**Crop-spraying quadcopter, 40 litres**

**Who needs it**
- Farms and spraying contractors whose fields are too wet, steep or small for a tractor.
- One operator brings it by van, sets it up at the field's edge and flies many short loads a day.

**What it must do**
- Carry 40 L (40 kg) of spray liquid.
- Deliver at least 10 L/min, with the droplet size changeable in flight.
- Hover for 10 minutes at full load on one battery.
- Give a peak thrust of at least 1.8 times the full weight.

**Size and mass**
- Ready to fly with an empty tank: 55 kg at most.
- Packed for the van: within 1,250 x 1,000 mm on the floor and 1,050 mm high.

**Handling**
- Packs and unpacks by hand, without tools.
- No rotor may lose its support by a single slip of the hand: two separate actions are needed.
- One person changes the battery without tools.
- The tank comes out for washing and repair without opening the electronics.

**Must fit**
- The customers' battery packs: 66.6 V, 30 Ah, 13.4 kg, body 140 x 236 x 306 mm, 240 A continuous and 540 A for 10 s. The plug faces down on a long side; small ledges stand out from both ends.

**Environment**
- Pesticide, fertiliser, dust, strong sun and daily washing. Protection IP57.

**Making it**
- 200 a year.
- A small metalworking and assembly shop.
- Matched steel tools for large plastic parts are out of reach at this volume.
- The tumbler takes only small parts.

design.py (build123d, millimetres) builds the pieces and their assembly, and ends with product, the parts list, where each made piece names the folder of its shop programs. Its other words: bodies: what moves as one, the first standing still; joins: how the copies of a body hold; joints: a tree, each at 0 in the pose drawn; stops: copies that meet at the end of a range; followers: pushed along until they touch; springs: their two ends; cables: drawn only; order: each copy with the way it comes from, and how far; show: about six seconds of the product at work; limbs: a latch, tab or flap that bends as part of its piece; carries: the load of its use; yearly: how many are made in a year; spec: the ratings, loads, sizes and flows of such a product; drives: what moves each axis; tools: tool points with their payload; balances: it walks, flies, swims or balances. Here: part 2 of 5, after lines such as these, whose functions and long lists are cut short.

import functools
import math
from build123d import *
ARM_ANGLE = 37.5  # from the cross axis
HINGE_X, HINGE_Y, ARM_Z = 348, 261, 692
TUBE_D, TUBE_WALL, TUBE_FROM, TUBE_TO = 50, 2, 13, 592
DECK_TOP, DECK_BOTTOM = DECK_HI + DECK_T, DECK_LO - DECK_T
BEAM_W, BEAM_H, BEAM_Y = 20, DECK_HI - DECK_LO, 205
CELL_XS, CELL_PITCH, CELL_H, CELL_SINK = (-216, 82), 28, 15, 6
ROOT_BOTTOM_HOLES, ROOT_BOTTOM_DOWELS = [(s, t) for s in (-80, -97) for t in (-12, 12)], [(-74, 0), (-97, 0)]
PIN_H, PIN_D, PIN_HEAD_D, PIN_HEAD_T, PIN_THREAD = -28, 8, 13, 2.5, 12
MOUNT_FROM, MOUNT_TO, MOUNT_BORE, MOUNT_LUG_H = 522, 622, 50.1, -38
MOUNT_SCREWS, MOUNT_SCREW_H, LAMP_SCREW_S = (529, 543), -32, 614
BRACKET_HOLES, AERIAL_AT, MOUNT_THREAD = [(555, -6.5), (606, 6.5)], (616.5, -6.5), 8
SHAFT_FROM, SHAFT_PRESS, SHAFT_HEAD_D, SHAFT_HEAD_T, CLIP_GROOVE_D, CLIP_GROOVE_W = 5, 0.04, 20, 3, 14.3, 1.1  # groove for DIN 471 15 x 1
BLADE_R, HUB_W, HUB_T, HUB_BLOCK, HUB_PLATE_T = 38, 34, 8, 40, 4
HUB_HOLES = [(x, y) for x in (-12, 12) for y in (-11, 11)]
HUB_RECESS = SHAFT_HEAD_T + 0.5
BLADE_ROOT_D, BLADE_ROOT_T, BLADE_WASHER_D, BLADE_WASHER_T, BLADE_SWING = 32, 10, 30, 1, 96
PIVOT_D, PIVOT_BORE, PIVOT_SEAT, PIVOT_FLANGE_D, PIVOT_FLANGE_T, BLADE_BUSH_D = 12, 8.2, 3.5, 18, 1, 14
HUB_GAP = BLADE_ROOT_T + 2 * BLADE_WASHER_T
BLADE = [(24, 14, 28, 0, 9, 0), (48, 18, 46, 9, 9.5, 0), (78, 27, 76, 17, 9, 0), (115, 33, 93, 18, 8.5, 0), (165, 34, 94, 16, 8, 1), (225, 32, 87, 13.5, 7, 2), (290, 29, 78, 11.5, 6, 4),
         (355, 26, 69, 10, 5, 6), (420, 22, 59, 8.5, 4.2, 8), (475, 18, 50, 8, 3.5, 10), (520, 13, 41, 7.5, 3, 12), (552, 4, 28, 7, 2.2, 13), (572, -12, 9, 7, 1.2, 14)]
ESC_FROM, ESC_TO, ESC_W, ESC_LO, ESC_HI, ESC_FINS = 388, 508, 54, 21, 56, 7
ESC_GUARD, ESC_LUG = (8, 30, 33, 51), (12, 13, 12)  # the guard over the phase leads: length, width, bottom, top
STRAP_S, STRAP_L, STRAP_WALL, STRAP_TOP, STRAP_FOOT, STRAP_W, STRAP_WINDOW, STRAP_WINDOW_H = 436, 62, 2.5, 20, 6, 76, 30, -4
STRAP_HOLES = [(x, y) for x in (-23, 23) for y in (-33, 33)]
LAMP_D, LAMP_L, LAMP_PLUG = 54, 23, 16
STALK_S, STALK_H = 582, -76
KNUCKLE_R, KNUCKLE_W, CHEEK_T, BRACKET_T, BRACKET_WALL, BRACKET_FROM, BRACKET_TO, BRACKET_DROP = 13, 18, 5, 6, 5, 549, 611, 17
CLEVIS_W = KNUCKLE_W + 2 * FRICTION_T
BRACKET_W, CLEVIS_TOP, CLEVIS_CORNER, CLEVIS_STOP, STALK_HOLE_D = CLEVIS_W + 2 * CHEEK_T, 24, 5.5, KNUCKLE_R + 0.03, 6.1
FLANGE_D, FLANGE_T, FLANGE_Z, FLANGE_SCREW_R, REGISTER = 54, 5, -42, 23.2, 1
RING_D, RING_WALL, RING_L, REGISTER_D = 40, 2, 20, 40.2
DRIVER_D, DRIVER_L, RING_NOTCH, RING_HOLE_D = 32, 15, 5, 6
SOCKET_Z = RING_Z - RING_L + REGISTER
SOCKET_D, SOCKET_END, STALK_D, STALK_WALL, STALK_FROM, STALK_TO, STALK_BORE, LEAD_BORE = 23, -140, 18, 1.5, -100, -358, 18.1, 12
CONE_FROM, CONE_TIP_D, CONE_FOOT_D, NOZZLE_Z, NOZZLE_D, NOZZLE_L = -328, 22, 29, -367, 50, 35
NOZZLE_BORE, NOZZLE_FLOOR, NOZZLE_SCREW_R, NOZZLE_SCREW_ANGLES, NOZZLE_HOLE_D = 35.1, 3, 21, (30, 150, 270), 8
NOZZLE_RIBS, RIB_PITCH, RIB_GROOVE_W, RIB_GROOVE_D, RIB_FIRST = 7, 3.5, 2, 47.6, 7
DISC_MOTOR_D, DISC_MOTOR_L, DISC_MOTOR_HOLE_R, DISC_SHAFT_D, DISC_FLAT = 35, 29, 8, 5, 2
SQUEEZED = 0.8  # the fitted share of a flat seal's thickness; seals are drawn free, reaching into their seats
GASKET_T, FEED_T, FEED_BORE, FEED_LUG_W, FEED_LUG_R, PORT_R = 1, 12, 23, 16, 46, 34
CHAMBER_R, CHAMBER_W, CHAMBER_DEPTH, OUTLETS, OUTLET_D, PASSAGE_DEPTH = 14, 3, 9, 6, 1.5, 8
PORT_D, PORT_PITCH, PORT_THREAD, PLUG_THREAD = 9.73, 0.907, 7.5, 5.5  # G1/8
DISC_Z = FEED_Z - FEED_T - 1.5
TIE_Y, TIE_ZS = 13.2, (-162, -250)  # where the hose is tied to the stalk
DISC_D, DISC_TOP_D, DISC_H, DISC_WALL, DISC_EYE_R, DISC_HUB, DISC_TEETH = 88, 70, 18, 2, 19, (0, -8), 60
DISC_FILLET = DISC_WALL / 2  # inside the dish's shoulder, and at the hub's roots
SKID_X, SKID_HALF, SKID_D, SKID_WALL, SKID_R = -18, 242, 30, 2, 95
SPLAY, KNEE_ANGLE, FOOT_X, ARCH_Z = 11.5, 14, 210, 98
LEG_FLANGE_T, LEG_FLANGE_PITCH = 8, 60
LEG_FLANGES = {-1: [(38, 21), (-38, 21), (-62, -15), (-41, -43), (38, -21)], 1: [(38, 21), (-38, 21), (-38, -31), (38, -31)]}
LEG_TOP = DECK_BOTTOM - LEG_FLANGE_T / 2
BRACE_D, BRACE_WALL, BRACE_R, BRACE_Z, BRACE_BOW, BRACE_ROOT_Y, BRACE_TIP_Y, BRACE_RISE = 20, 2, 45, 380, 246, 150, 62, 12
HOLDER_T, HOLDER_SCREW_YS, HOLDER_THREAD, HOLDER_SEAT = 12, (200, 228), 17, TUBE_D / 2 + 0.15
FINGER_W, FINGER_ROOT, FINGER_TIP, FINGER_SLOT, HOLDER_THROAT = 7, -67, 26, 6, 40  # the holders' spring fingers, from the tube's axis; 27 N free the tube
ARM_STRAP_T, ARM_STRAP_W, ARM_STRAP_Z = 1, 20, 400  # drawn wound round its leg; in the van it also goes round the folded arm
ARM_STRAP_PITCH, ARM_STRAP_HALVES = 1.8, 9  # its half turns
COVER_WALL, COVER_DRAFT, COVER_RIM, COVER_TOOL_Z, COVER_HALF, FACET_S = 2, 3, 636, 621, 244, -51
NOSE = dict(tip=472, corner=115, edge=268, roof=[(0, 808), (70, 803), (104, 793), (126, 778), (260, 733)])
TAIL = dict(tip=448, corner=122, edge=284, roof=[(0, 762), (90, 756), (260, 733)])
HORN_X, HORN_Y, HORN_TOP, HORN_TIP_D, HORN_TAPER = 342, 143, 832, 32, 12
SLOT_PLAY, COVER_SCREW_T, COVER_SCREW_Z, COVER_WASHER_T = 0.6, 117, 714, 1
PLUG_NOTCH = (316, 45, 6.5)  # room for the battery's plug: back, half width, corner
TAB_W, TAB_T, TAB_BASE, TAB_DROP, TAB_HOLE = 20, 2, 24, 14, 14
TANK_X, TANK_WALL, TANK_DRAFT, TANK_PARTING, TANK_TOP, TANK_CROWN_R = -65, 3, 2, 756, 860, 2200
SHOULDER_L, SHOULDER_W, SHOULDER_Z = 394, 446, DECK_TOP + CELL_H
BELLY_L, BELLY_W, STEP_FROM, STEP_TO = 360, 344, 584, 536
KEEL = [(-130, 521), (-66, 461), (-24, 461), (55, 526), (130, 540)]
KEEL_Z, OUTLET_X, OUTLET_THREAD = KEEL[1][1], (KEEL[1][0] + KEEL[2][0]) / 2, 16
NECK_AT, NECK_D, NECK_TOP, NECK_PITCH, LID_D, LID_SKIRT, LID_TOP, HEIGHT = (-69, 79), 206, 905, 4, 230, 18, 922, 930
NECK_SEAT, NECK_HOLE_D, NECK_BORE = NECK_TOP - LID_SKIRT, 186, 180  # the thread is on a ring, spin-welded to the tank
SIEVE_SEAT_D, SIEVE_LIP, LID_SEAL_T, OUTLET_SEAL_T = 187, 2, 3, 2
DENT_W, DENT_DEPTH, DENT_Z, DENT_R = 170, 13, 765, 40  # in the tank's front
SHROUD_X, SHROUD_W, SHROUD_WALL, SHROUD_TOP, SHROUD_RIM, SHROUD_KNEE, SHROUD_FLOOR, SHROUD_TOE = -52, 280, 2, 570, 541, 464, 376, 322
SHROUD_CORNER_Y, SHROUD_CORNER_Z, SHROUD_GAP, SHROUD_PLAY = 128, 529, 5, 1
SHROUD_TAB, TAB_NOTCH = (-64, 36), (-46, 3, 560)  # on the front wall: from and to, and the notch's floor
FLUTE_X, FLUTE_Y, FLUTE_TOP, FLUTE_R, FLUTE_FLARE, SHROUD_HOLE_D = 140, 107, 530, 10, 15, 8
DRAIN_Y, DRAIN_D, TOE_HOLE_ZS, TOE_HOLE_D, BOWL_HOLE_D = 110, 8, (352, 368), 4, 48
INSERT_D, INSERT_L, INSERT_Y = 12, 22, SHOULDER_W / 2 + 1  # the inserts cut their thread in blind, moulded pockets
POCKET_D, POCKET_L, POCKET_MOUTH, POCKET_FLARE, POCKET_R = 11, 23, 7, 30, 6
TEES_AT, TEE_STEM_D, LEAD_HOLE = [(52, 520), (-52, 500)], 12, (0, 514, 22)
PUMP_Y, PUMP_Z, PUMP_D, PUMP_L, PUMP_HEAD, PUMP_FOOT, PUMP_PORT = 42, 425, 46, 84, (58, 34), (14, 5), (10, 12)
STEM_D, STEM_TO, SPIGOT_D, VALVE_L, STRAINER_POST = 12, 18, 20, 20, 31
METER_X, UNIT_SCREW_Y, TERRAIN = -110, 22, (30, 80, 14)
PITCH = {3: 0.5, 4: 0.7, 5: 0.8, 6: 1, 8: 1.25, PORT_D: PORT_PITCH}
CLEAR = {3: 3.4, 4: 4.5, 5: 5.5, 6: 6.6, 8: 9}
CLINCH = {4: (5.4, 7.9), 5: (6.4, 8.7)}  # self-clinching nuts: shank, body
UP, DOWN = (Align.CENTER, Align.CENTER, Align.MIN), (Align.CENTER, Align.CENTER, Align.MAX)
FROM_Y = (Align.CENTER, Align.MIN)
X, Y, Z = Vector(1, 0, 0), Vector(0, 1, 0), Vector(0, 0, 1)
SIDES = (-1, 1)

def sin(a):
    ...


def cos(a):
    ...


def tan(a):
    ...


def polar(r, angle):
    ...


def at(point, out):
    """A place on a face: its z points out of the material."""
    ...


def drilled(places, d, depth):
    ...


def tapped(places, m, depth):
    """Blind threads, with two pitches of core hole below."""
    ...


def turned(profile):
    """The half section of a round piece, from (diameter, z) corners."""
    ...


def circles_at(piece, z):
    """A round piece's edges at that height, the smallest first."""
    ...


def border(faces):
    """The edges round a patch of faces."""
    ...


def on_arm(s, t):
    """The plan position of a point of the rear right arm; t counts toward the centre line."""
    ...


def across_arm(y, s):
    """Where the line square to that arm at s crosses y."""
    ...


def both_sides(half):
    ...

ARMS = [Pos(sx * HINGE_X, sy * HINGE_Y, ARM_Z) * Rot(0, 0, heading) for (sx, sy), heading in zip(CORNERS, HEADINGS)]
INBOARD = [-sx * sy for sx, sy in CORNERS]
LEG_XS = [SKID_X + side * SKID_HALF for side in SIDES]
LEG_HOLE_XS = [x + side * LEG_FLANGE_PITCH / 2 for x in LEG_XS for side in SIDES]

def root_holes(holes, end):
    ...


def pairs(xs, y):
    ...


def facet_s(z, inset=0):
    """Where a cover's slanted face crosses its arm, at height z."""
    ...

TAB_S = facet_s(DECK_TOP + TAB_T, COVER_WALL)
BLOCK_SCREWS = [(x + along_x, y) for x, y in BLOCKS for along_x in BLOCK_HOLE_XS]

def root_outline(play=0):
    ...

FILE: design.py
def hub_outline():
    with BuildSketch() as outline:
        SlotCenterToCenter(2 * BLADE_R, HUB_W)
    return outline.sketch


BLADE_PIVOTS = [(side * BLADE_R, 0) for side in SIDES]


def make_propeller_hub():
    with BuildPart() as hub:
        extrude(hub_outline(), HUB_T)
        Box(HUB_BLOCK, HUB_W, HUB_T + HUB_GAP, align=UP)
        drilled([at((0, 0, 0), -Z)], SHAFT_HEAD_D, HUB_RECESS)
        drilled([Pos(x, y, HUB_T) for x, y in BLADE_PIVOTS], 8, HUB_T)
        drilled([Pos(x, y, HUB_T) for x, y in BLADE_PIVOTS], PIVOT_D, PIVOT_SEAT)
        drilled([Pos(x, y, HUB_T + HUB_GAP) for x, y in HUB_HOLES], CLEAR[4], HUB_T + HUB_GAP)
    return hub.part


def make_hub_plate(drill=True):
    with BuildPart() as plate:
        extrude(hub_outline(), HUB_PLATE_T)
        drilled([Pos(x, y, HUB_PLATE_T) for x, y in HUB_HOLES], CLEAR[4], HUB_PLATE_T)
        if drill:
            drilled([Pos(x, y, HUB_PLATE_T) for x, y in BLADE_PIVOTS], PIVOT_D, HUB_PLATE_T)
    return plate.part


PIVOT_L = HUB_PLATE_T + HUB_GAP + PIVOT_SEAT - 0.5
PIVOT_OUTSIDE = [(PIVOT_D - 0.63, -PIVOT_L), (PIVOT_D - 0.03, 0.3 - PIVOT_L), (PIVOT_D - 0.03, 0), (PIVOT_FLANGE_D, 0), (PIVOT_FLANGE_D, PIVOT_FLANGE_T)]


def make_blade_sleeve():
    """The blade's pivot, in double shear between plate and hub. It ends short of its seat's floor, so the bolt only sets the friction."""
    with BuildPart() as sleeve:
        revolve(turned([*PIVOT_OUTSIDE, (PIVOT_BORE, PIVOT_FLANGE_T), (PIVOT_BORE, -PIVOT_L)]))
    return sleeve.part


def aerofoil(x, lead, chord, twist, thick, rise, hand):
    shape = [(1, 0), (0.8, 0.3), (0.55, 0.52), (0.3, 0.6), (0.1, 0.44), (0, 0), (0.1, -0.3), (0.3, -0.4), (0.55, -0.3), (0.8, -0.18), (1, -0.08)]
    points = [(lead - u * chord, v * thick) for u, v in shape]
    points = [Vector(x, hand * (y * cos(twist) - z * sin(twist)), rise + y * sin(twist) + z * cos(twist)) for y, z in points]
    return Face(Wire([Edge.make_spline(points, parameters=list(range(len(points)))), Edge.make_line(points[-1], points[0])]))


def blade(hand):
    with BuildPart() as part:
        loft([aerofoil(*row, hand) for row in BLADE])
        with BuildSketch():
            Circle(BLADE_ROOT_D / 2)
            Rectangle(BLADE[0][0] + 6, BLADE_ROOT_D, align=(Align.MIN, Align.CENTER))
            Circle(BLADE_BUSH_D / 2, mode=Mode.SUBTRACT)
        extrude(amount=BLADE_ROOT_T / 2, both=True)
    return part.part


def make_anticlockwise_blade():
    return blade(1)


def make_clockwise_blade():
    return blade(-1)


def make_speed_controller():
    length = ESC_TO - ESC_FROM
    with BuildPart() as case:
        with BuildSketch(Plane.YZ.offset(ESC_FROM)) as section:
            with Locations((0, ESC_LO)):
                Rectangle(ESC_W, ESC_HI - ESC_LO, align=FROM_Y)
            chamfer(section.vertices().group_by(Axis.Y)[-1], 6)
            Circle(TUBE_D / 2, mode=Mode.SUBTRACT)
        extrude(amount=length)
        with Locations((ESC_FROM + 32, 0, ESC_HI)):
            with GridLocations(6, 0, 10, 1):
                Box(2.5, ESC_W - 14, ESC_FINS, align=UP)
        with Locations((ESC_TO - 30, 0, ESC_HI)):
            with GridLocations(0, 8, 1, 5):
                Box(44, 2.5, ESC_FINS - 3, align=UP)
        with Locations(*[(STRAP_S + x, y * 0.95, ESC_LO) for x, y in STRAP_HOLES]):
            Box(*ESC_LUG, align=UP)
        drilled([at((STRAP_S + x, y, ESC_LO), -Z) for x, y in STRAP_HOLES], CLEAR[4], ESC_LUG[2])
        reach, width, bottom, top = ESC_GUARD
        with Locations((ESC_TO, 0, bottom)):
            Box(reach, width, top - bottom, align=(Align.MIN, Align.CENTER, Align.MIN))
            Box(3, width + 8, top - bottom + 4, align=(Align.MIN, Align.CENTER, Align.MIN))
        with Locations(at((ESC_FROM, 0, 42), -X)):
            Cylinder(7, 2, align=UP)
    return case.part


def strap_section():
    outer = TUBE_D / 2 + STRAP_WALL
    with BuildSketch() as section:
        Circle(outer)
        Rectangle(2 * outer, 2 * outer, align=FROM_Y, mode=Mode.SUBTRACT)
        Rectangle(2 * outer, STRAP_TOP, align=FROM_Y)
        with Locations((0, STRAP_TOP - STRAP_FOOT)):
            Rectangle(STRAP_W, STRAP_FOOT, align=FROM_Y)
        Circle(TUBE_D / 2, mode=Mode.SUBTRACT)
        Rectangle(TUBE_D, TUBE_D, align=FROM_Y, mode=Mode.SUBTRACT)
    return section.sketch


def make_controller_strap():
    with BuildPart() as strap:
        extrude(Plane.YZ * strap_section(), STRAP_L / 2, both=True)
        with Locations((0, 0, STRAP_WINDOW_H)):
            Box(STRAP_WINDOW, STRAP_W, TUBE_D, align=DOWN, mode=Mode.SUBTRACT)
        drilled([Pos(x, y, STRAP_TOP) for x, y in STRAP_HOLES], 4, STRAP_FOOT)
    return strap.part


def make_lamp():
    with BuildPart() as lamp:
        revolve(turned([(0, -LAMP_PLUG), (TUBE_D - 1, -LAMP_PLUG), (TUBE_D, 0.5 - LAMP_PLUG), (TUBE_D, 0), (LAMP_D, 0), (LAMP_D, 10), (LAMP_D - 8, 11), (LAMP_D - 12, LAMP_L), (0, LAMP_L)]))
        fillet(lamp.edges().sort_by(Axis.Z)[-1], 8)
        drilled([at((0, side * TUBE_D / 2, LAMP_SCREW_S - MOUNT_TO), side * Y) for side in SIDES], 3, 8)
    return lamp.part


def make_whip_aerial():
    with BuildPart() as aerial:
        revolve(turned([(0, 6), (4, 6), (4, 0), (9, 0), (9, -25), (7, -110), (0, -112)]))
    return aerial.part


# ---------------------------------------------------------------- stalk and nozzle


def bracket_section():
    """The side view, about the stalk's pivot."""
    top, back = MOUNT_LUG_H - STALK_H, KNUCKLE_R + BRACKET_WALL
    with BuildSketch() as section:
        Polygon((BRACKET_FROM - STALK_S, top), (BRACKET_FROM - STALK_S, top - BRACKET_T), (-20, top - BRACKET_T), (-KNUCKLE_R, -BRACKET_DROP), (back, -BRACKET_DROP), (back, top - BRACKET_T),
                (BRACKET_TO - STALK_S, top - BRACKET_T), (BRACKET_TO - STALK_S, top), align=None)
        fillet(section.vertices().group_by(Axis.Y)[0].sort_by(Axis.X)[0], 14)
        fillet([v for v in section.vertices() if v.Y > 0 or v.X > back - 1], 1)
    return section.sketch


def make_stalk_bracket():
    with BuildPart() as bracket:
        extrude(Plane.XZ * bracket_section(), BRACKET_W / 2, both=True)
        with BuildSketch(Plane.YZ.offset(CLEVIS_STOP)):
            with Locations((0, CLEVIS_TOP)):
                RectangleRounded(CLEVIS_W, 60, CLEVIS_CORNER, align=(Align.CENTER, Align.MAX))
        extrude(amount=-50, mode=Mode.SUBTRACT)
        drilled([at((0, BRACKET_W / 2, 0), Y)], STALK_HOLE_D, BRACKET_W)
        drilled([Pos(s - STALK_S, t, MOUNT_LUG_H - STALK_H) for s, t in BRACKET_HOLES], CLEAR[4], BRACKET_T)
    return bracket.part


FLANGE_SCREWS = [polar(FLANGE_SCREW_R, 60 + 120 * k) for k in range(3)]


def make_stalk_knuckle():
    with BuildPart() as knuckle:
        with BuildSketch(Plane.XZ):
            Circle(KNUCKLE_R)
            Rectangle(2 * KNUCKLE_R, -FLANGE_Z, align=(Align.CENTER, Align.MAX))
            Circle(STALK_HOLE_D / 2, mode=Mode.SUBTRACT)
        extrude(amount=KNUCKLE_W / 2, both=True)
        with Locations((0, 0, FLANGE_Z)):
            Cylinder(FLANGE_D / 2, FLANGE_T, align=DOWN)
        drilled([at((0, 0, FLANGE_Z - FLANGE_T), -Z)], REGISTER_D, REGISTER)
        drilled([Pos(x, y, FLANGE_Z) for x, y in FLANGE_SCREWS], CLEAR[3], FLANGE_T)
    return knuckle.part


RING_HOLE = at((RING_D / 2, 0, -RING_NOTCH), X)


def make_driver_ring():
    """The driver's lead and its grommet drop into a notch, which the knuckle closes."""
    with BuildPart() as ring:
        Cylinder(RING_D / 2, RING_L, align=DOWN)
        drilled([Pos()], RING_D - 2 * RING_WALL, RING_L)
        with BuildSketch(Plane.YZ):
            SlotCenterToCenter(2 * RING_NOTCH, RING_HOLE_D, rotation=90)
        extrude(amount=RING_D, mode=Mode.SUBTRACT)
    return ring.part


def make_nozzle_driver():
    with BuildPart() as driver:
        Cylinder(DRIVER_D / 2, DRIVER_L, align=DOWN)
        fillet(driver.edges().sort_by(Axis.Z)[0], 2)
    return driver.part


SOCKET_OUTSIDE = [(SOCKET_D - 2, SOCKET_END), (SOCKET_D, SOCKET_END + 1), (SOCKET_D, SOCKET_Z - FLANGE_T - 8), (SOCKET_D + 8, SOCKET_Z - FLANGE_T), (FLANGE_D, SOCKET_Z - FLANGE_T), (FLANGE_D, SOCKET_Z)]
SOCKET_INSIDE = [(REGISTER_D, SOCKET_Z), (REGISTER_D, SOCKET_Z - REGISTER), (LEAD_BORE, SOCKET_Z - REGISTER), (LEAD_BORE, STALK_FROM), (STALK_BORE, STALK_FROM), (STALK_BORE, SOCKET_END + 0.5), (STALK_BORE + 1, SOCKET_END)]


def make_stalk_socket():
    with BuildPart() as socket:
        revolve(turned(SOCKET_OUTSIDE + SOCKET_INSIDE))
        drilled([Pos(x, y, SOCKET_Z) for x, y in FLANGE_SCREWS], 3, FLANGE_T)
    return socket.part


def make_stalk_tube():
    with BuildPart() as tube:
        revolve(turned([(STALK_D, STALK_FROM), (STALK_D, STALK_TO), (STALK_D - 2 * STALK_WALL, STALK_TO), (STALK_D - 2 * STALK_WALL, STALK_FROM)]))
    return tube.part


NOZZLE_SCREWS = [polar(NOZZLE_SCREW_R, a) for a in NOZZLE_SCREW_ANGLES]
CONE_OUTSIDE = [(CONE_TIP_D - 1, CONE_FROM), (CONE_TIP_D, CONE_FROM - 0.5), (CONE_FOOT_D, NOZZLE_Z + FLANGE_T + 12), (CONE_FOOT_D, NOZZLE_Z + FLANGE_T), (NOZZLE_D - 1, NOZZLE_Z + FLANGE_T), (NOZZLE_D, NOZZLE_Z + FLANGE_T - 0.5), (NOZZLE_D, NOZZLE_Z)]
CONE_SPIGOT = [(NOZZLE_BORE - 0.1, NOZZLE_Z), (NOZZLE_BORE - 0.1, NOZZLE_Z - 1.5), (NOZZLE_BORE - 1.1, NOZZLE_Z - 2)]
CONE_INSIDE = [(LEAD_BORE, NOZZLE_Z - 2), (LEAD_BORE, STALK_TO), (STALK_BORE, STALK_TO), (STALK_BORE, CONE_FROM - 0.5), (STALK_BORE + 1, CONE_FROM)]


def make_nozzle_cone():
    with BuildPart() as cone:
        revolve(turned(CONE_OUTSIDE + CONE_SPIGOT + CONE_INSIDE))
        drilled([Pos(x, y, NOZZLE_Z + FLANGE_T) for x, y in NOZZLE_SCREWS], CLEAR[3], FLANGE_T)
    return cone.part


NOZZLE_INSIDE = [(NOZZLE_BORE + 1, 0), (NOZZLE_BORE, -0.5), (NOZZLE_BORE, NOZZLE_FLOOR - NOZZLE_L), (NOZZLE_HOLE_D, NOZZLE_FLOOR - NOZZLE_L), (NOZZLE_HOLE_D, -NOZZLE_L)]
RIB_GROOVES = [-RIB_FIRST - k * RIB_PITCH for k in range(NOZZLE_RIBS)]
DISC_MOTOR_HOLES = [(side * DISC_MOTOR_HOLE_R, 0) for side in SIDES]


def make_nozzle_body():
    with BuildPart() as body:
        revolve(turned([(NOZZLE_D, -NOZZLE_L), (NOZZLE_D, 0), *NOZZLE_INSIDE]))
        for z in RIB_GROOVES:
            revolve(turned([(RIB_GROOVE_D, z), (NOZZLE_D + 1, z), (NOZZLE_D + 1, z - RIB_GROOVE_W), (RIB_GROOVE_D, z - RIB_GROOVE_W)]), mode=Mode.SUBTRACT)
        drilled([Pos(x, y, 0) for x, y in NOZZLE_SCREWS + DISC_MOTOR_HOLES], CLEAR[3], NOZZLE_L)
    return body.part


def make_feed_gasket():
    with BuildPart() as gasket:
        Cylinder(NOZZLE_D / 2, GASKET_T, align=UP)
        drilled([Pos(0, 0, GASKET_T)], FEED_BORE, GASKET_T)
        drilled([Pos(x, y, GASKET_T) for x, y in NOZZLE_SCREWS], CLEAR[3], GASKET_T)
    return gasket.part


OUTLETS_AT = [polar(CHAMBER_R, 360 * k / OUTLETS) for k in range(OUTLETS)]
PASSAGE = at((0, FEED_LUG_R, -PASSAGE_DEPTH), Y)


def make_feed_ring():
    """The liquid enters by the port, crosses to the ring chamber, and drips through the outlets."""
    with BuildPart() as ring:
        with BuildSketch() as plan:
            Circle(NOZZLE_D / 2)
            Rectangle(FEED_LUG_W, FEED_LUG_R, align=FROM_Y)
            fillet([v for v in plan.vertices() if 15 < v.Y < 25], 5.5)
            fillet(plan.vertices().group_by(Axis.Y)[-1], 4)
            Circle(FEED_BORE / 2, mode=Mode.SUBTRACT)
        extrude(amount=-FEED_T)
        inner, outer = 2 * CHAMBER_R - CHAMBER_W, 2 * CHAMBER_R + CHAMBER_W
        revolve(turned([(inner, 0), (outer, 0), (outer, -CHAMBER_DEPTH), (inner, -CHAMBER_DEPTH)]), mode=Mode.SUBTRACT)
        drilled([Pos(x, y, 0) for x, y in OUTLETS_AT], OUTLET_D, FEED_T)
        drilled([Pos(x, y, 0) for x, y in NOZZLE_SCREWS], 3, FEED_T)
        tapped([Pos(0, PORT_R, 0)], PORT_D, PORT_THREAD)
        drilled([PASSAGE], 4 - PITCH[4], FEED_LUG_R - CHAMBER_R - 0.5)
        drilled([PASSAGE], 4, PLUG_THREAD)
    return ring.part


def make_push_in_fitting():
    with BuildPart() as fitting:
        revolve(turned([(6, -6), (PORT_D - 1, -6), (PORT_D, -5.5), (PORT_D, 0), (13.8, 0), (13.8, 18), (12, 18.5), (12, 21), (8.2, 21), (8.2, 2.5), (6, 2.5)]))
        with BuildSketch():
            RegularPolygon(7, 6, major_radius=False)
            Circle(5, mode=Mode.SUBTRACT)
        extrude(amount=5)
    return fitting.part


def make_hose_tie():
    with BuildPart() as tie:
        with BuildSketch() as band:
            Circle(STALK_D / 2)
            with Locations((0, TIE_Y)):
                Circle(4.2)
            Polygon(*[(x, y) for y, x in both_sides([(3.3, 8.3), (TIE_Y + 1.5, 3.8)])][::-1], align=None)
            inside = band.sketch
            offset(amount=1.1)
            with Locations((0, -STALK_D / 2 - 2)):
                Rectangle(5, 4)
            add(inside, mode=Mode.SUBTRACT)
        extrude(amount=1.8, both=True)
    return tie.part


DISC_MOTOR_Z = NOZZLE_Z - NOZZLE_L + NOZZLE_FLOOR
HUB_FROM, HUB_TO = (DISC_Z + z - DISC_MOTOR_Z for z in DISC_HUB)


def make_disc_motor():
    with BuildPart() as case:
        revolve(turned([(DISC_SHAFT_D + 0.06, 0), (DISC_MOTOR_D, 0), (DISC_MOTOR_D, DISC_MOTOR_L - 1), (DISC_MOTOR_D - 2, DISC_MOTOR_L), (0, DISC_MOTOR_L), (0, DISC_MOTOR_L - 3), (20, DISC_MOTOR_L - 3), (20, 6), (DISC_SHAFT_D + 0.06, 6)]))
        drilled([at((x, y, 0), -Z) for x, y in DISC_MOTOR_HOLES], 3, 4.5)
    return case.part


def make_disc_motor_rotor():
    with BuildPart() as rotor:
        revolve(turned([(0, DISC_MOTOR_L - 3.1), (19.4, DISC_MOTOR_L - 3.1), (19.4, 6.1), (DISC_SHAFT_D, 6.1), (DISC_SHAFT_D, HUB_TO + 0.3), (4, HUB_TO + 0.3), (4, HUB_TO - 7), (0, HUB_TO - 7)]))
        with Locations((DISC_FLAT, 0, HUB_FROM)):
            Box(2, DISC_SHAFT_D, HUB_FROM - HUB_TO, align=(Align.MIN, Align.CENTER, Align.MAX), mode=Mode.SUBTRACT)
    return rotor.part


DISC_PARTING, DISC_PLATE_Z = 1.6 - DISC_H, -3.5
DISC_DISH = [(2 * DISC_EYE_R, 0), (DISC_TOP_D, 0), (DISC_D, DISC_PARTING), (DISC_D - 1, -DISC_H), (DISC_D - 2.8, -DISC_H), (DISC_TOP_D - 2.4, -DISC_WALL), (2 * DISC_EYE_R, -DISC_WALL)]


def make_spray_disc():
    """Two layers, joined by six ribs: the liquid falls on the plate and is flung along the inside of the dish to its teeth."""
    plate, under = 2 * DISC_EYE_R - 2, DISC_PLATE_Z - DISC_WALL
    with BuildPart() as disc:
        revolve(turned(DISC_DISH))
        for z, radius in ((-DISC_WALL, DISC_FILLET), (0, DISC_FILLET + DISC_WALL)):
            fillet(circles_at(disc, z)[-1], radius)
        revolve(turned([(0, DISC_HUB[0]), (9, DISC_HUB[0]), (9.4, DISC_PLATE_Z), (plate, DISC_PLATE_Z), (plate, under), (9.4, under), (9, DISC_HUB[1]), (0, DISC_HUB[1])]))
        fillet([circles_at(disc, z)[0] for z in (DISC_PLATE_Z, under)], DISC_FILLET)
        with Locations((0, 0, -1.2)):
            with PolarLocations(DISC_EYE_R - 0.5, OUTLETS):
                Box(4.4, 2.4, 3, align=DOWN)
        with Locations((0, 0, -DISC_H)):
            with PolarLocations(DISC_D / 2 - 1, DISC_TEETH):
                Box(5, 1.6, 1.6, rotation=(45, 0, 0), mode=Mode.SUBTRACT)
        with BuildSketch():
            Circle(DISC_SHAFT_D / 2 + 0.02)
            with Locations((DISC_FLAT + 0.02, 0)):
                Rectangle(2, DISC_SHAFT_D, align=(Align.MIN, Align.CENTER), mode=Mode.SUBTRACT)
        extrude(amount=DISC_HUB[1], mode=Mode.SUBTRACT)
    return disc.part


# ---------------------------------------------------------------- landing gear


def bent_path(moves, radius):
    """A tube's centre line from the origin along x: (straight, then a bend of so many degrees toward +y)."""
    point, heading, edges = Vector(), 0, []
    for length, turn in moves:
        way = Vector(*polar(1, heading))
        edges.append(Edge.make_line(point, point + way * length))
        point += way * length
        if turn:
            end = point + Vector(*polar(2 * radius * sin(abs(turn) / 2), heading + turn / 2))
            edges.append(Edge.make_tangent_arc(point, way, end))
            point, heading = end, heading + turn
    return Wire(edges)


def moves_through(corners, radius):
    """Straights and bends of a tube whose straights meet at these corners."""
    legs = [Vector(b) - Vector(a) for a, b in zip(corners, corners[1:])]
    turns = [0, *[math.degrees(math.atan2(a.cross(b).Z, a.dot(b))) for a, b in zip(legs, legs[1:])], 0]
    return [(leg.length - radius * (tan(abs(a) / 2) + tan(abs(b) / 2)), b) for leg, a, b in zip(legs, turns, turns[1:])]


def down_leg(z):
    """The distance down a skid's plane from the top of its legs to height z."""
    return (LEG_TOP - z) / cos(SPLAY)


def skid_moves():
    foot, arch = Vector(down_leg(SKID_D / 2) - SKID_R, SKID_HALF - FOOT_X), Vector(down_leg(ARCH_Z) + SKID_R, SKID_HALF)
    slope = math.degrees(math.asin(2 * SKID_R / (arch - foot).length) - math.atan2((arch - foot).X, FOOT_X))
    shin, rise = Vector(*polar(1, -KNEE_ANGLE)), Vector(*polar(1, 90 + slope))
    knee = Vector(foot.X + (foot.Y - SKID_R / cos(KNEE_ANGLE)) / tan(KNEE_ANGLE), 0)
    apex = Vector(arch.X - SKID_R / cos(slope), SKID_HALF)
    heel = knee + shin * ((apex - knee).cross(rise).Z / shin.cross(rise).Z)
    half = [(0, 0), (knee.X, 0), (heel.X, heel.Y)]
    return moves_through([*half, (apex.X, apex.Y), *[(x, 2 * SKID_HALF - y) for x, y in half[::-1]]], SKID_R)


def bent_tube(moves, radius, d, wall):
    with BuildPart() as tube:
        with BuildSketch(Plane.YZ):
            Circle(d / 2)
            Circle(d / 2 - wall, mode=Mode.SUBTRACT)
        sweep(path=bent_path(moves, radius))
    return tube.part


# The skid lies flat with its legs along x; the braces enter its upper side.
BRACE_WAY = Vector(-sin(SPLAY), 0, cos(SPLAY))
BRACE_SEATS = [at(Vector(down_leg(BRACE_Z), y, 0) + BRACE_WAY * SKID_D, BRACE_WAY) for y in (0, 2 * SKID_HALF)]
BRACE_HALF = BEAM_Y + (LEG_TOP - BRACE_Z) * tan(SPLAY)


def make_skid():
    with BuildPart() as skid:
        add(bent_tube(skid_moves(), SKID_R, SKID_D, SKID_WALL))
        drilled(BRACE_SEATS, BRACE_D + 0.2, SKID_D)
    return skid.part


def brace_moves():
    half = [(-BRACE_HALF, 0), (-BRACE_ROOT_Y, 0), (-BRACE_TIP_Y, BRACE_BOW)]
    return moves_through([*half, *[(-x, y) for x, y in half[::-1]]], BRACE_R)


HOLDER_WAY = Vector(0, -cos(BRACE_RISE), sin(BRACE_RISE))
BRACE_HOLES = [at(Vector(BRACE_HALF + side * y, 0, 0) + HOLDER_WAY * BRACE_D / 2, HOLDER_WAY) for y in HOLDER_SCREW_YS for side in SIDES]


def make_brace():
    with BuildPart() as brace:
        add(bent_tube(brace_moves(), BRACE_R, BRACE_D, BRACE_WALL))
        drilled(BRACE_HOLES, CLEAR[4], BRACE_D)
    return brace.part


def leg_screws(end):
    """The screws of a pair of legs: in the side beams, and further in, in the arm roots or the deck blocks."""
    return root_holes(ROOT_BOTTOM_HOLES, end) + pairs(LEG_HOLE_XS[1:2], BEAM_Y) if end < 0 else pairs(LEG_HOLE_XS[2:], BEAM_Y) + BLOCK_SCREWS[:4]


def leg_flange(end):
    """Turned over, it serves on the left."""
    with BuildPart() as flange:
        with BuildSketch() as plan:
            Polygon(*LEG_FLANGES[end], align=None)
            fillet(plan.vertices(), 8)
            SlotOverall(SKID_D / cos(SPLAY) + LEG_FLANGE_T * tan(SPLAY), SKID_D + 0.4, rotation=90, mode=Mode.SUBTRACT)
            with Locations(*[(x - LEG_XS[end > 0], y - BEAM_Y) for x, y in leg_screws(end) if y > 0]):
                Circle(3.1, mode=Mode.SUBTRACT)
        extrude(amount=LEG_FLANGE_T)
    return flange.part


def make_leg_flange():
    return leg_flange(1)


def make_front_leg_flange():
    return leg_flange(-1)


def fork(end):
    """Where the folded tube lies, from the side of the brace. The fork's x runs along its arm."""
    x, y = on_arm(-PIN_H, 0)
    return Pos(x - abs(LEG_XS[end > 0]) - BRACE_D / 2, y) * Rot(0, 0, 90 - ARM_ANGLE)


def on_fork(end, x, y):
    return tuple((fork(end).inverse() * Pos(x, y)).position)[:2]


FINGER_BARB = math.sqrt(HOLDER_SEAT**2 - (HOLDER_THROAT / 2) ** 2)


def holder_outline(end):
    """A fork for the folded arm and its stalk, about the tube's axis. Two long fingers snap over the tube."""
    near, far, half = HOLDER_SCREW_YS[0] - 14, HOLDER_SCREW_YS[1] + 12, HOLDER_SEAT + FINGER_W
    apex = (fork(end) * Pos(STALK_H, 0)).position.X - STALK_D
    with BuildSketch() as holder:
        Polygon(on_fork(end, 0, near), (-88, -30), *both_sides([(FINGER_ROOT - 6, -half), (FINGER_TIP, -half)]), on_fork(end, 0, far), align=None)
        Circle(HOLDER_SEAT, mode=Mode.SUBTRACT)
        Polygon(*both_sides([(0, -HOLDER_THROAT / 2), (FINGER_BARB + 1, -HOLDER_THROAT / 2), (FINGER_TIP + 1, -HOLDER_SEAT - 2)]), align=None, mode=Mode.SUBTRACT)
        SlotCenterPoint((STALK_H / 2, 0), (STALK_H, 0), STALK_D + 4, mode=Mode.SUBTRACT)
        with Locations(*[((FINGER_ROOT + FINGER_SLOT / 2) / 2, side * (HOLDER_SEAT - FINGER_SLOT / 2)) for side in SIDES]):
            SlotOverall(FINGER_SLOT / 2 - FINGER_ROOT, FINGER_SLOT, mode=Mode.SUBTRACT)
        with BuildSketch(mode=Mode.SUBTRACT) as window:
            Polygon(*[on_fork(end, x, y) for x, y in ((7, HOLDER_SCREW_YS[0] + 6), (apex, HOLDER_SCREW_YS[0] + 6), (7, HOLDER_SCREW_YS[1] - 4))], align=None)
            fillet(window.vertices(), 2)
    return holder.sketch


def holder_holes(end):
    return [fork(end).inverse() * at((0, y, 0), -X) for y in HOLDER_SCREW_YS]


def holder(end):
    with BuildPart() as part:
        extrude(holder_outline(end), HOLDER_T / 2, both=True)
        tapped(holder_holes(end), 4, HOLDER_THREAD)
    return part.part


def make_front_arm_holder():
    return holder(-1)


def make_rear_arm_holder():
    return holder(1)


def make_arm_strap():
    """The strap's web, wound up. Its hooks and loops fill the gaps between the turns; they and its eye are not drawn."""
    step = ARM_STRAP_PITCH / 2
    arcs = lambda out: [Edge.make_circle(SKID_D / 2 + k * step + out, Plane((k % 2 * step, 0, 0), x_dir=X, z_dir=Z), k % 2 * 180, k % 2 * 180 + 180) for k in range(ARM_STRAP_HALVES)]
    inner, outer = arcs(0), arcs(ARM_STRAP_T)
    start, end = Edge.make_line(inner[0] @ 0, outer[0] @ 0), Edge.make_line(outer[-1] @ 1, inner[-1] @ 1)
    with BuildPart() as strap:
        extrude(Face(Wire([*outer, end, *inner[::-1], start])), ARM_STRAP_W, dir=Z)
    return strap.part

# ---------------------------------------------------------------- covers, tank and shroud


@functools.cache
def hood(nose, inset):
    """A cover's closed body, pointing to +x, that far inside its skin."""
    size = NOSE if nose else TAIL
    with BuildSketch(Plane.XY.offset(COVER_TOOL_Z)) as plan:
        with BuildLine():
            corner = across_arm(size["corner"], FACET_S)
            Polyline(*both_sides([corner, across_arm(COVER_HALF, FACET_S), (size["edge"] - 45, COVER_HALF)]))
            ThreePointArc(corner, (size["tip"], 0), (corner[0], -corner[1]))
        make_face()
        if inset:
            offset(amount=-inset, kind=Kind.INTERSECTION)
    with BuildSketch(Plane.YZ) as roof:
        with BuildLine():
            arch = [(-y, z) for y, z in size["roof"][:0:-1]] + size["roof"]
            Polyline(*arch, (arch[-1][0], COVER_TOOL_Z - 20), (arch[0][0], COVER_TOOL_Z - 20), close=True)
        make_face()
        fillet([v for v in roof.vertices() if abs(v.X) < 200], 70)
        if inset:
            offset(amount=-inset, kind=Kind.INTERSECTION)
    with BuildPart() as body:
        extrude(plan.sketch, 200, dir=Z, taper=COVER_DRAFT)
        fillet([e for e in body.edges() if e.bounding_box().size.Z > 150], 14 - inset)
        extrude(roof.sketch, 500, dir=X, mode=Mode.INTERSECT)
        fillet(border([f for f in body.faces() if f.normal_at().Z > 0.5]), 7 - inset)
        for side in SIDES if nose else ():
            tip = HORN_TIP_D / 2 - inset / cos(HORN_TAPER) + inset * tan(HORN_TAPER)
            with BuildPart(mode=Mode.PRIVATE) as horn:
                with Locations((HORN_X, side * HORN_Y, HORN_TOP - inset)):
                    Cone(tip + 90 * tan(HORN_TAPER), tip, 90, align=DOWN)
                fillet(horn.edges().sort_by(Axis.Z)[-1], 6 - inset)
            add(horn.part)
            fillet(body.edges(Select.NEW), 4 + inset)
    return body.part


def on_facet(t, z):
    """A place on the outside of a cover's slanted face, in its arm's coordinates."""
    return Plane((facet_s(z), t, z - ARM_Z), x_dir=Y, z_dir=(cos(COVER_DRAFT), 0, sin(COVER_DRAFT))).location


COVER_SCREWS = [arm * on_facet(side * COVER_SCREW_T, COVER_SCREW_Z) for arm, side in zip(ARMS, INBOARD)]


def cover(nose):
    with BuildPart() as shell:
        add(hood(nose, 0))
        add(hood(nose, COVER_WALL), mode=Mode.SUBTRACT)
        split(bisect_by=Plane.XY.offset(COVER_RIM))
        split(bisect_by=Plane.YZ.offset((NOSE if nose else TAIL)["edge"]))
        for arm in ARMS[2:]:
            extrude(arm * on_facet(0, ARM_Z) * root_outline(SLOT_PLAY), 8, both=True, mode=Mode.SUBTRACT)
        drilled(COVER_SCREWS[2:], CLEAR[4], 2 * COVER_WALL)
        if not nose:
            back, half, corner = PLUG_NOTCH
            with BuildSketch(Plane.XY.offset(DECK_TOP)):
                with Locations((back, 0)):
                    RectangleRounded(60, 2 * half, corner, align=(Align.MAX, Align.CENTER))
            extrude(amount=60, mode=Mode.SUBTRACT)
    return shell.part


def make_nose_cover():
    return cover(True)


def make_tail_cover():
    return cover(False)


TAB_BEND = 90 - COVER_DRAFT
TAB_FLAT = TAB_BASE - 2 * TAB_T * tan(TAB_BEND / 2)
TAB_SCREW = Pos(-TAB_S, 0, ARM_Z - DECK_TOP) * on_facet(0, COVER_SCREW_Z)


def make_cover_tab():
    """An angle on the upper deck, whose leg hangs inside the cover. The origin lies under its outer corner."""
    start = TAB_FLAT - TAB_BASE
    with BuildPart() as tab:
        with BuildSketch(Plane.XZ):
            with BuildLine():
                Line((-TAB_BASE, TAB_T / 2), (start, TAB_T / 2))
                bend = JernArc((start, TAB_T / 2), (1, 0), 1.5 * TAB_T, -TAB_BEND)
                PolarLine(bend @ 1, TAB_DROP, -TAB_BEND)
            trace(line_width=TAB_T)
        extrude(amount=TAB_W / 2, both=True)
        drilled([Pos(-TAB_HOLE, 0, TAB_T)], CLEAR[4], TAB_T)
        drilled([TAB_SCREW], CLINCH[4][0], 3 * TAB_T)
    return tab.part


def belly_half(z):
    """Half the length of the tank where the shroud meets it, about the shroud's middle."""
    return TANK_X + BELLY_L / 2 - SHROUD_X - (TANK_PARTING - z) * tan(TANK_DRAFT)


TANK_LUGS = [at((x, y, TANK_PARTING), Y * y) for x, y in pairs(CELL_XS, INSERT_Y)]
SHROUD_LUGS = [at((x, y, FLUTE_TOP), -Z) for x, y in pairs([SHROUD_X + end * FLUTE_X for end in SIDES], FLUTE_Y)]


def insert_pocket(inset):
    """A blind pocket with a flared, rounded mouth, so that the powder covers it evenly."""
    radius, floor, throat = POCKET_D / 2 + inset, -POCKET_L - inset, -POCKET_MOUTH - inset * tan(POCKET_FLARE)
    with BuildPart() as pocket:
        with BuildSketch(Plane.XZ) as half:
            Polygon((0, floor), (radius, floor), (radius, throat), (radius + (POCKET_MOUTH - throat) / tan(POCKET_FLARE), POCKET_MOUTH), (0, POCKET_MOUTH), align=None)
            for z, r in ((floor, 1 + inset), (throat, POCKET_R - inset)):
                fillet(half.vertices().sort_by_distance((radius, z))[0], r)
        revolve()
    return pocket.part


@functools.cache
def tank_body(inset):
    """The tank's closed body, that far inside its skin. The wall closes over each insert, so none of them pierces it."""
    step = [(SHROUD_X - belly_half(z), z) for z in (STEP_FROM, STEP_TO)]
    with BuildSketch(Plane.XZ) as keel:
        with BuildLine():
            Polyline((-270, 612), *step, *KEEL, (KEEL[-1][0], 900), (-270, 900), close=True)
        make_face()
        for corners, radius in (((KEEL[0], KEEL[3]), 70), (KEEL[1:3], 20), (step, 14)):
            fillet([keel.vertices().sort_by_distance(c)[0] for c in corners], radius)
        if inset:
            offset(amount=-inset, kind=Kind.INTERSECTION)
    with BuildPart() as belly:
        with BuildSketch(Plane.XY.offset(TANK_PARTING)):
            with Locations((TANK_X, 0)):
                RectangleRounded(BELLY_L - 2 * inset, BELLY_W - 2 * inset, 35 - inset)
        extrude(amount=-320, taper=TANK_DRAFT)
        extrude(keel.sketch, 200, both=True, mode=Mode.INTERSECT)
        walls = [f for f in belly.faces() if f.bounding_box().max.Z > TANK_PARTING - 1]
        fillet(border(walls), 9 - inset)
    with BuildPart() as dent:
        with Locations(Pos(TANK_X - SHOULDER_L / 2 + DENT_DEPTH, 0, DENT_Z) * Rot(0, 3, 0) * Pos(inset, 0, -inset - DENT_R / 3)):
            Box(120, DENT_W + 2 * inset, 220, align=(Align.MAX, Align.CENTER, Align.MIN))
        fillet(dent.edges(), DENT_R + inset)
    pocket = insert_pocket(inset)
    with BuildPart() as body:
        with BuildSketch(Plane.XY.offset(TANK_PARTING)) as plan:
            with Locations((TANK_X, 0)):
                RectangleRounded(SHOULDER_L - 2 * inset, SHOULDER_W - 2 * inset, 55 - inset)
        extrude(plan.sketch, 120, dir=Z, taper=3)
        extrude(plan.sketch, TANK_PARTING - SHOULDER_Z - inset, dir=-Z, taper=3)
        with Locations((TANK_X, 0, TANK_TOP - TANK_CROWN_R)):
            Sphere(TANK_CROWN_R - inset, rotation=(90, 90, 0), mode=Mode.INTERSECT)
        fillet(body.faces().filter_by(GeomType.SPHERE).edges(), 27 - inset)
        fillet(body.faces().sort_by(Axis.Z)[0].edges(), 9 - inset)
        add(dent.part, mode=Mode.SUBTRACT)
        fillet(body.edges(Select.NEW), 8 - inset)
        add(belly.part)
        fillet(body.edges(Select.NEW), 5 + inset)
        with Locations((*NECK_AT, TANK_TOP - 25)):
            Cylinder(NECK_D / 2 - inset, NECK_SEAT - inset - TANK_TOP + 25, align=UP)
        fillet(body.edges(Select.NEW), 5 + inset)
        fillet(body.faces().sort_by(Axis.Z)[-1].edges(), 5 - inset)
        with Locations(*TANK_LUGS, *SHROUD_LUGS):
            add(pocket, mode=Mode.SUBTRACT)
    return body.part


def on_belly(end, y, z, out=0):
    """A place on the front or back of the tank, or that far out from it."""
    normal = Vector(end * cos(TANK_DRAFT), 0, -sin(TANK_DRAFT))
    return Plane(Vector(SHROUD_X + end * belly_half(z), y, z) + normal * out, x_dir=Y.cross(normal), z_dir=normal).location


OUTLET = at((OUTLET_X, 0, KEEL_Z), -Z)


def make_tank():
    with BuildPart() as tank:
        add(tank_body(0))
        add(tank_body(TANK_WALL), mode=Mode.SUBTRACT)
        drilled([Pos(*NECK_AT, NECK_SEAT)], NECK_HOLE_D, 2 * TANK_WALL)
        drilled([OUTLET], OUTLET_THREAD + 0.5, 2 * TANK_WALL)
    return tank.part


NECK_RING = [(NECK_D - 5, 0), (NECK_D, -1.5), (NECK_D, -LID_SKIRT), (NECK_HOLE_D - 0.4, -LID_SKIRT), (NECK_HOLE_D - 0.4, -LID_SKIRT - TANK_WALL), (NECK_BORE, -LID_SKIRT - TANK_WALL),
             (NECK_BORE, -SIEVE_LIP - 0.5), (SIEVE_SEAT_D, -SIEVE_LIP - 0.5), (SIEVE_SEAT_D, 0)]


def make_neck_ring():
    """It carries the lid's thread, 206 x 4, and the face for its seal; the sieve's lip lies sunk inside that face."""
    with BuildPart() as ring:
        revolve(turned(NECK_RING))
    return ring.part


SHROUD_OUT, TOE_HALF = SHROUD_PLAY + SHROUD_WALL, 20
SHROUD_TOOL_Z = SHROUD_TOP + 15
SHROUD_EDGE = [(-230, SHROUD_CORNER_Z), (-198, SHROUD_CORNER_Z), *[(x, z - SHROUD_GAP) for x, z in KEEL[:-1]], (94, SHROUD_CORNER_Z), (130, SHROUD_CORNER_Z)]


def shroud_half_width(z):
    return SHROUD_W / 2 - (SHROUD_TOP - z) * tan(TANK_DRAFT)


@functools.cache
def shroud_body(inset):
    top = SHROUD_TOOL_Z + 10
    with BuildSketch(Plane.XZ) as side:
        with BuildLine():
            half = [(TOE_HALF, SHROUD_TOE), *[(belly_half(z) + SHROUD_OUT, z) for z in (SHROUD_KNEE, top)]]
            Polyline(*[(SHROUD_X + x, z) for x, z in half], *[(SHROUD_X - x, z) for x, z in half[::-1]], close=True)
        make_face()
        fillet(side.vertices().sort_by(Axis.Y)[:4], 24)
        if inset:
            offset(amount=-inset, kind=Kind.INTERSECTION)
    with BuildSketch(Plane.YZ) as front:
        with BuildLine():
            half = [(62, SHROUD_FLOOR), (102, 300), *[(shroud_half_width(z), z) for z in (300, top)]]
            Polyline(*half, *[(-y, z) for y, z in half[::-1]], close=True)
        make_face()
        fillet([v for v in front.vertices() if abs(v.Y - SHROUD_FLOOR) < 1], 12)
        if inset:
            offset(amount=-inset, kind=Kind.INTERSECTION)
    with BuildPart() as body:
        extrude(side.sketch, 200, both=True)
        extrude(front.sketch, 250, both=True, mode=Mode.INTERSECT)
        split(bisect_by=Plane.XY.offset(SHROUD_TOOL_Z), keep=Keep.BOTTOM)
        band = [f for f in body.faces() if abs(f.normal_at().Y) < 1e-3 and (abs(f.normal_at().X) > 0.01 or f.center().Z < SHROUD_TOE + 5)]
        fillet([e for e in border(band) if e.bounding_box().min.Z < SHROUD_TOOL_Z - 1], 9 - inset)
        # A flute near each corner rises to the ledge that a screw holds against the tank.
        with BuildPart(mode=Mode.PRIVATE) as flute:
            r = FLUTE_R + inset
            with BuildSketch(Plane.XY.offset(FLUTE_TOP - SHROUD_WALL + inset)):
                with BuildLine():
                    back = CenterArc((0, 0), r, 90 + FLUTE_FLARE, 180 - 2 * FLUTE_FLARE)
                    mouth = [(40, side * (r / cos(FLUTE_FLARE) + 40 * tan(FLUTE_FLARE))) for side in SIDES]
                    Polyline(back @ 1, *mouth, back @ 0)
                make_face()
            extrude(amount=130, dir=-Z, taper=-TANK_DRAFT)
            fillet(flute.faces().sort_by(Axis.Z)[-1].edges(), 2 + inset)
        for lug in SHROUD_LUGS:
            with Locations(Pos(lug.position.X, lug.position.Y) * Rot(0, 0, 0 if lug.position.X > SHROUD_X else 180)):
                add(flute.part, mode=Mode.SUBTRACT)
            fillet(body.edges(Select.NEW), 4.5 - inset)
    return body.part


TEES = [on_belly(-1, y, z, SHROUD_OUT) for y, z in TEES_AT]
LEAD_PORT = on_belly(-1, *LEAD_HOLE[:2], SHROUD_OUT)
PUMP_SCREWS = [(OUTLET_X + side * PUMP_FOOT[0], hand * (PUMP_Y + PUMP_FOOT[1])) for hand in SIDES for side in SIDES]
STRAINER_SCREWS, METER_SCREWS = [(OUTLET_X + side * STRAINER_POST, 0) for side in SIDES], pairs([METER_X], UNIT_SCREW_Y)
FLOOR_SCREWS = [at((x, y, SHROUD_FLOOR), -Z) for x, y in PUMP_SCREWS + STRAINER_SCREWS + METER_SCREWS]
BOWL_HOLE = at((OUTLET_X, 0, SHROUD_FLOOR), -Z)
# All that runs into the shroud leaves by the lowest point of each toe.
DRAINS = [at((x, y, SHROUD_TOE), -Z) for x, y in pairs([SHROUD_X], DRAIN_Y)]
TOE_RUN = (belly_half(SHROUD_KNEE) + SHROUD_OUT - TOE_HALF) / (SHROUD_KNEE - SHROUD_TOE)
TOE_HOLES = [at((SHROUD_X - TOE_HALF - (z - SHROUD_TOE) * TOE_RUN, side * DRAIN_Y, z), (-1, 0, -TOE_RUN)) for z in TOE_HOLE_ZS for side in SIDES]


def shroud_edge():
    with BuildLine(mode=Mode.PRIVATE) as edge:
        FilletPolyline(*SHROUD_EDGE, radius=25)
    return edge.line


def make_shroud():
    with BuildPart() as shroud:
        add(shroud_body(0))
        add(shroud_body(SHROUD_WALL), mode=Mode.SUBTRACT)
        split(bisect_by=Plane.XY.offset(SHROUD_TOP), keep=Keep.BOTTOM)
        for side in SIDES:
            with BuildSketch(Plane.XZ.offset(-side * SHROUD_CORNER_Y)):
                with BuildLine():
                    add(shroud_edge())
                    Polyline(SHROUD_EDGE[-1], (SHROUD_EDGE[-1][0], SHROUD_TOOL_Z), (SHROUD_EDGE[0][0], SHROUD_TOOL_Z), SHROUD_EDGE[0])
                make_face()
            extrude(amount=-side * 30, mode=Mode.SUBTRACT)
        with BuildSketch(Plane.YZ.offset(SHROUD_X)):
            with Locations((0, SHROUD_RIM)):
                Rectangle(SHROUD_W, 50, align=FROM_Y)
            with Locations((SHROUD_TAB[0], SHROUD_RIM)):
                Rectangle(SHROUD_TAB[1] - SHROUD_TAB[0], 50, align=Align.MIN, mode=Mode.SUBTRACT)
            with Locations((TAB_NOTCH[0], TAB_NOTCH[2])):
                Rectangle(TAB_NOTCH[1] - TAB_NOTCH[0], 20, align=Align.MIN)
            with Locations(TEES_AT[0]):
                Rectangle(TEE_STEM_D + 0.5, 30, align=FROM_Y)
        extrude(amount=-200, mode=Mode.SUBTRACT)
        with Locations((SHROUD_X, 0, SHROUD_RIM)):
            Box(200, SHROUD_W, 50, align=(Align.MIN, Align.CENTER, Align.MIN), mode=Mode.SUBTRACT)
        drilled([lug * Pos(0, 0, SHROUD_WALL) for lug in SHROUD_LUGS], SHROUD_HOLE_D, SHROUD_WALL)
        drilled([BOWL_HOLE], BOWL_HOLE_D, SHROUD_WALL)
        drilled(DRAINS, DRAIN_D, 2 * SHROUD_WALL)
        drilled(TOE_HOLES, TOE_HOLE_D, 2 * SHROUD_WALL)
        drilled([p * Pos(0, 0, 1) for p in TEES], TEE_STEM_D + 0.5, 2 * SHROUD_WALL)
        drilled([LEAD_PORT * Pos(0, 0, 1)], LEAD_HOLE[2], 2 * SHROUD_WALL)
        drilled(FLOOR_SCREWS, CLEAR[4], SHROUD_WALL)
    return shroud.part


# ---------------------------------------------------------------- plumbing, bought

def make_tank_lid():
    """An 8 inch sprayer lid with a breather in its grip, from the top of the neck."""
    roof, top = LID_SEAL_T * SQUEEZED, LID_TOP - NECK_TOP
    with BuildPart() as lid:
        revolve(turned([(NECK_D, -LID_SKIRT), (LID_D, -LID_SKIRT), (LID_D, 5 - LID_SKIRT), (LID_D - 8, 7 - LID_SKIRT), (LID_D - 10, top - 6), (LID_D - 16, top - 4), (168, top - 4), (164, top), (150, top), (144, -12), (0, -12),
                        (0, -15), (150, -15), (154, roof), (NECK_D, roof)]))
        with Locations((0, 0, -12)):
            Box(150, 20, top + 12, align=UP)
            Cylinder(11, top + 15, align=UP)
        with Locations((0, 0, top - 10)):
            with PolarLocations(LID_D / 2 - 15, 6):
                Box(26, 9, HEIGHT - LID_TOP + 10, align=UP)
        drilled([Pos(0, 0, top + 3)], 3, top + 20)
    return lid.part


def make_lid_seal():
    return ring(NECK_D, SIEVE_SEAT_D + 1, LID_SEAL_T)


def make_fill_sieve():
    with BuildPart() as sieve:
        revolve(turned([(SIEVE_SEAT_D - 1, SIEVE_LIP), (SIEVE_SEAT_D - 1, 0), (NECK_BORE - 1, 0), (160, -90), (0, -90), (0, -88.5), (157, -88.5), (NECK_BORE - 4, SIEVE_LIP)]))
        with Locations((0, 0, -90)):
            with GridLocations(12, 0, 10, 1):
                Box(2, 110, 4, mode=Mode.SUBTRACT)
    return sieve.part


def barb(place, length, d):
    with Locations(place):
        Cylinder(d / 2, length, align=UP)


FLOOR_Z = SHROUD_FLOOR + SHROUD_WALL
# From the underside of the keel: the spigot's tip and its O-ring, the strainer's top, and the thread of its bowl
SPIGOT_TIP, SPIGOT_SEAL, STRAINER_TOP, BOWL_THREAD, BOWL_D, BOWL_END = -7, -12, -VALVE_L - 3, (-48, -58), 40, -100


def make_outlet_valve():
    """A bulkhead with a socket for the strainer's spigot. It shuts by itself when the spigot or the bowl is off; its poppet is not drawn"""
    seat = -OUTLET_SEAL_T * SQUEEZED
    with BuildPart() as valve:
        revolve(turned([(11, 14), (OUTLET_THREAD, 14), (OUTLET_THREAD, seat), (32, seat), (32, -6), (28, -8), (28, -VALVE_L), (SPIGOT_D + 3, -VALVE_L), (SPIGOT_D, 2.5 - VALVE_L), (SPIGOT_D, -5), (11, -5)]))
    return valve.part


def make_outlet_strainer():
    """The strainer's head stands on the shroud's floor. The pumps' stems push into its sides, and its spigot goes up into the tank's valve."""
    drop, floor, spigot, groove = PUMP_Z - KEEL_Z, FLOOR_Z - KEEL_Z, SPIGOT_D - 0.2, SPIGOT_D - 3.2
    posts, sockets = [at((side * STRAINER_POST, 0, floor), -Z) for side in SIDES], [at((0, side * (PUMP_Y - 8), drop), side * Y) for side in SIDES]
    with BuildPart() as head:
        revolve(turned([(0, SPIGOT_TIP), (spigot - 2, SPIGOT_TIP), (spigot, SPIGOT_TIP - 1), (spigot, SPIGOT_SEAL + 1.35), (groove, SPIGOT_SEAL + 1.35), (groove, SPIGOT_SEAL - 1.35), (spigot, SPIGOT_SEAL - 1.35),
                        (spigot, STRAINER_TOP), (BOWL_D + 4, STRAINER_TOP), (BOWL_D + 8, STRAINER_TOP - 2), (BOWL_D + 8, BOWL_THREAD[1]), (0, BOWL_THREAD[1])]))
        with Locations((0, 0, drop)):
            Cylinder(10, 2 * (PUMP_Y - 8), rotation=(90, 0, 0))
        with Locations(*posts):
            Cylinder(5, drop - floor, align=DOWN)
        with Locations((0, 0, drop)):
            Box(2 * STRAINER_POST, 6, drop - BOWL_THREAD[1], align=DOWN)
        revolve(turned([(0, SPIGOT_TIP), (11, SPIGOT_TIP), (11, STRAINER_TOP - 3), (BOWL_D - 6, STRAINER_TOP - 3), (BOWL_D - 6, BOWL_THREAD[0]), (BOWL_D, BOWL_THREAD[0]), (BOWL_D, BOWL_THREAD[1]), (0, BOWL_THREAD[1])]), mode=Mode.SUBTRACT)
        drilled(sockets, STEM_D + 0.1, PUMP_Y - 8 - STEM_TO)
        drilled(sockets, 9, PUMP_Y - 8)
        drilled(posts, 4, 10)
    return head.part


def make_strainer_bowl():
    """It is unscrewed from below the shroud, and its cock drains the tank; mesh and seal are not drawn"""
    top, shoulder = BOWL_THREAD
    with BuildPart() as bowl:
        revolve(turned([(BOWL_D - 6, top), (BOWL_D, top), (BOWL_D, shoulder), (BOWL_D + 2, shoulder), (BOWL_D + 2, BOWL_END + 2), (BOWL_D - 2, BOWL_END), (0, BOWL_END), (0, BOWL_END + 3), (BOWL_D - 6, BOWL_END + 3)]))
        with Locations((0, 0, BOWL_END + 2)):
            with PolarLocations(BOWL_D / 2 + 1, 6, 30):
                Box(4, 3, 12, align=UP)
        barb(at((BOWL_D / 2 - 2, 0, BOWL_END + 6), X), 20, 10)
        with Locations((BOWL_D / 2 + 10, 0, BOWL_END + 6)):
            Box(3, 15, 7, align=(Align.CENTER, Align.MIN, Align.CENTER))
    return bowl.part


def make_spigot_seal():
    with BuildPart() as seal:
        Torus(SPIGOT_D / 2 - 1, 1)
    return seal.part


def hex_nut(flats, thread_d, height):
    with BuildPart() as nut:
        with BuildSketch():
            RegularPolygon(flats / 2, 6, major_radius=False)
            Circle(thread_d / 2, mode=Mode.SUBTRACT)
        extrude(amount=height)
    return nut.part


def make_outlet_nut():
    return hex_nut(22, OUTLET_THREAD, 8)


def make_tee_nut():
    return hex_nut(15, TEE_STEM_D, 4)


PUMP_OUTLET, SOCKET_8 = 36, (13, 8.2, 9)  # a push-in socket for 8 mm hose: outside, bore, depth


def pump(hand):
    """Its axis is y: the inlet's stem faces the strainer, and the outlet points forward."""
    (along, up), face = PUMP_PORT, lambda y: at((0, hand * y, 0), -hand * Y)
    with BuildPart() as body:
        barb(at((0, 0, 0), hand * Y), PUMP_HEAD[1], PUMP_HEAD[0])
        barb(at((0, 0, 0), hand * Y), PUMP_L, PUMP_D - 6)
        with Locations(*[(0, hand * (PUMP_HEAD[1] + 7 * k), 0) for k in range(1, 7)]):
            Cylinder(PUMP_D / 2 - 1, 3, rotation=(90, 0, 0))
        barb(face(0), PUMP_Y - STEM_TO, STEM_D)
        barb(at((0, hand * along, up), -X), PUMP_OUTLET, SOCKET_8[0])
        with Locations((0, hand * PUMP_FOOT[1], FLOOR_Z - PUMP_Z)):
            Box(2 * PUMP_FOOT[0] + 12, 10, 32, align=UP)
        drilled([at((side * PUMP_FOOT[0], hand * PUMP_FOOT[1], FLOOR_Z - PUMP_Z), -Z) for side in SIDES], 4, 10)
        for y, d, depth in ((STEM_TO - PUMP_Y, 9, PUMP_Y - STEM_TO + 5), (4, 44, 12), (19, 44, 12), (19, 6.06, 21), (40, 26, 40)):
            drilled([face(y)], d, depth)
        drilled([at((-PUMP_OUTLET, hand * along, up), -X)], 6, PUMP_OUTLET - 6)
        drilled([at((-PUMP_OUTLET, hand * along, up), -X)], *SOCKET_8[1:])
    return body.part


def make_left_pump():
    return pump(-1)


def make_right_pump():
    return pump(1)


def make_pump_rotor():
    """The motor's rotor, with the wobble plate that works the diaphragms."""
    with BuildPart() as rotor:
        revolve(turned([(0, 24), (12, 24), (12, 30.9), (6, 30.9), (6, 40.1), (25.4, 40.1), (25.4, 79.5), (0, 79.5)]))
        with Locations((0, 0, 24.5)):
            Cylinder(19, 3, rotation=(6, 0, 0))
    return rotor.part


METER_Y, METER_Z, METER_PORT = PUMP_Y + PUMP_PORT[0], PUMP_Z + PUMP_PORT[1], 18
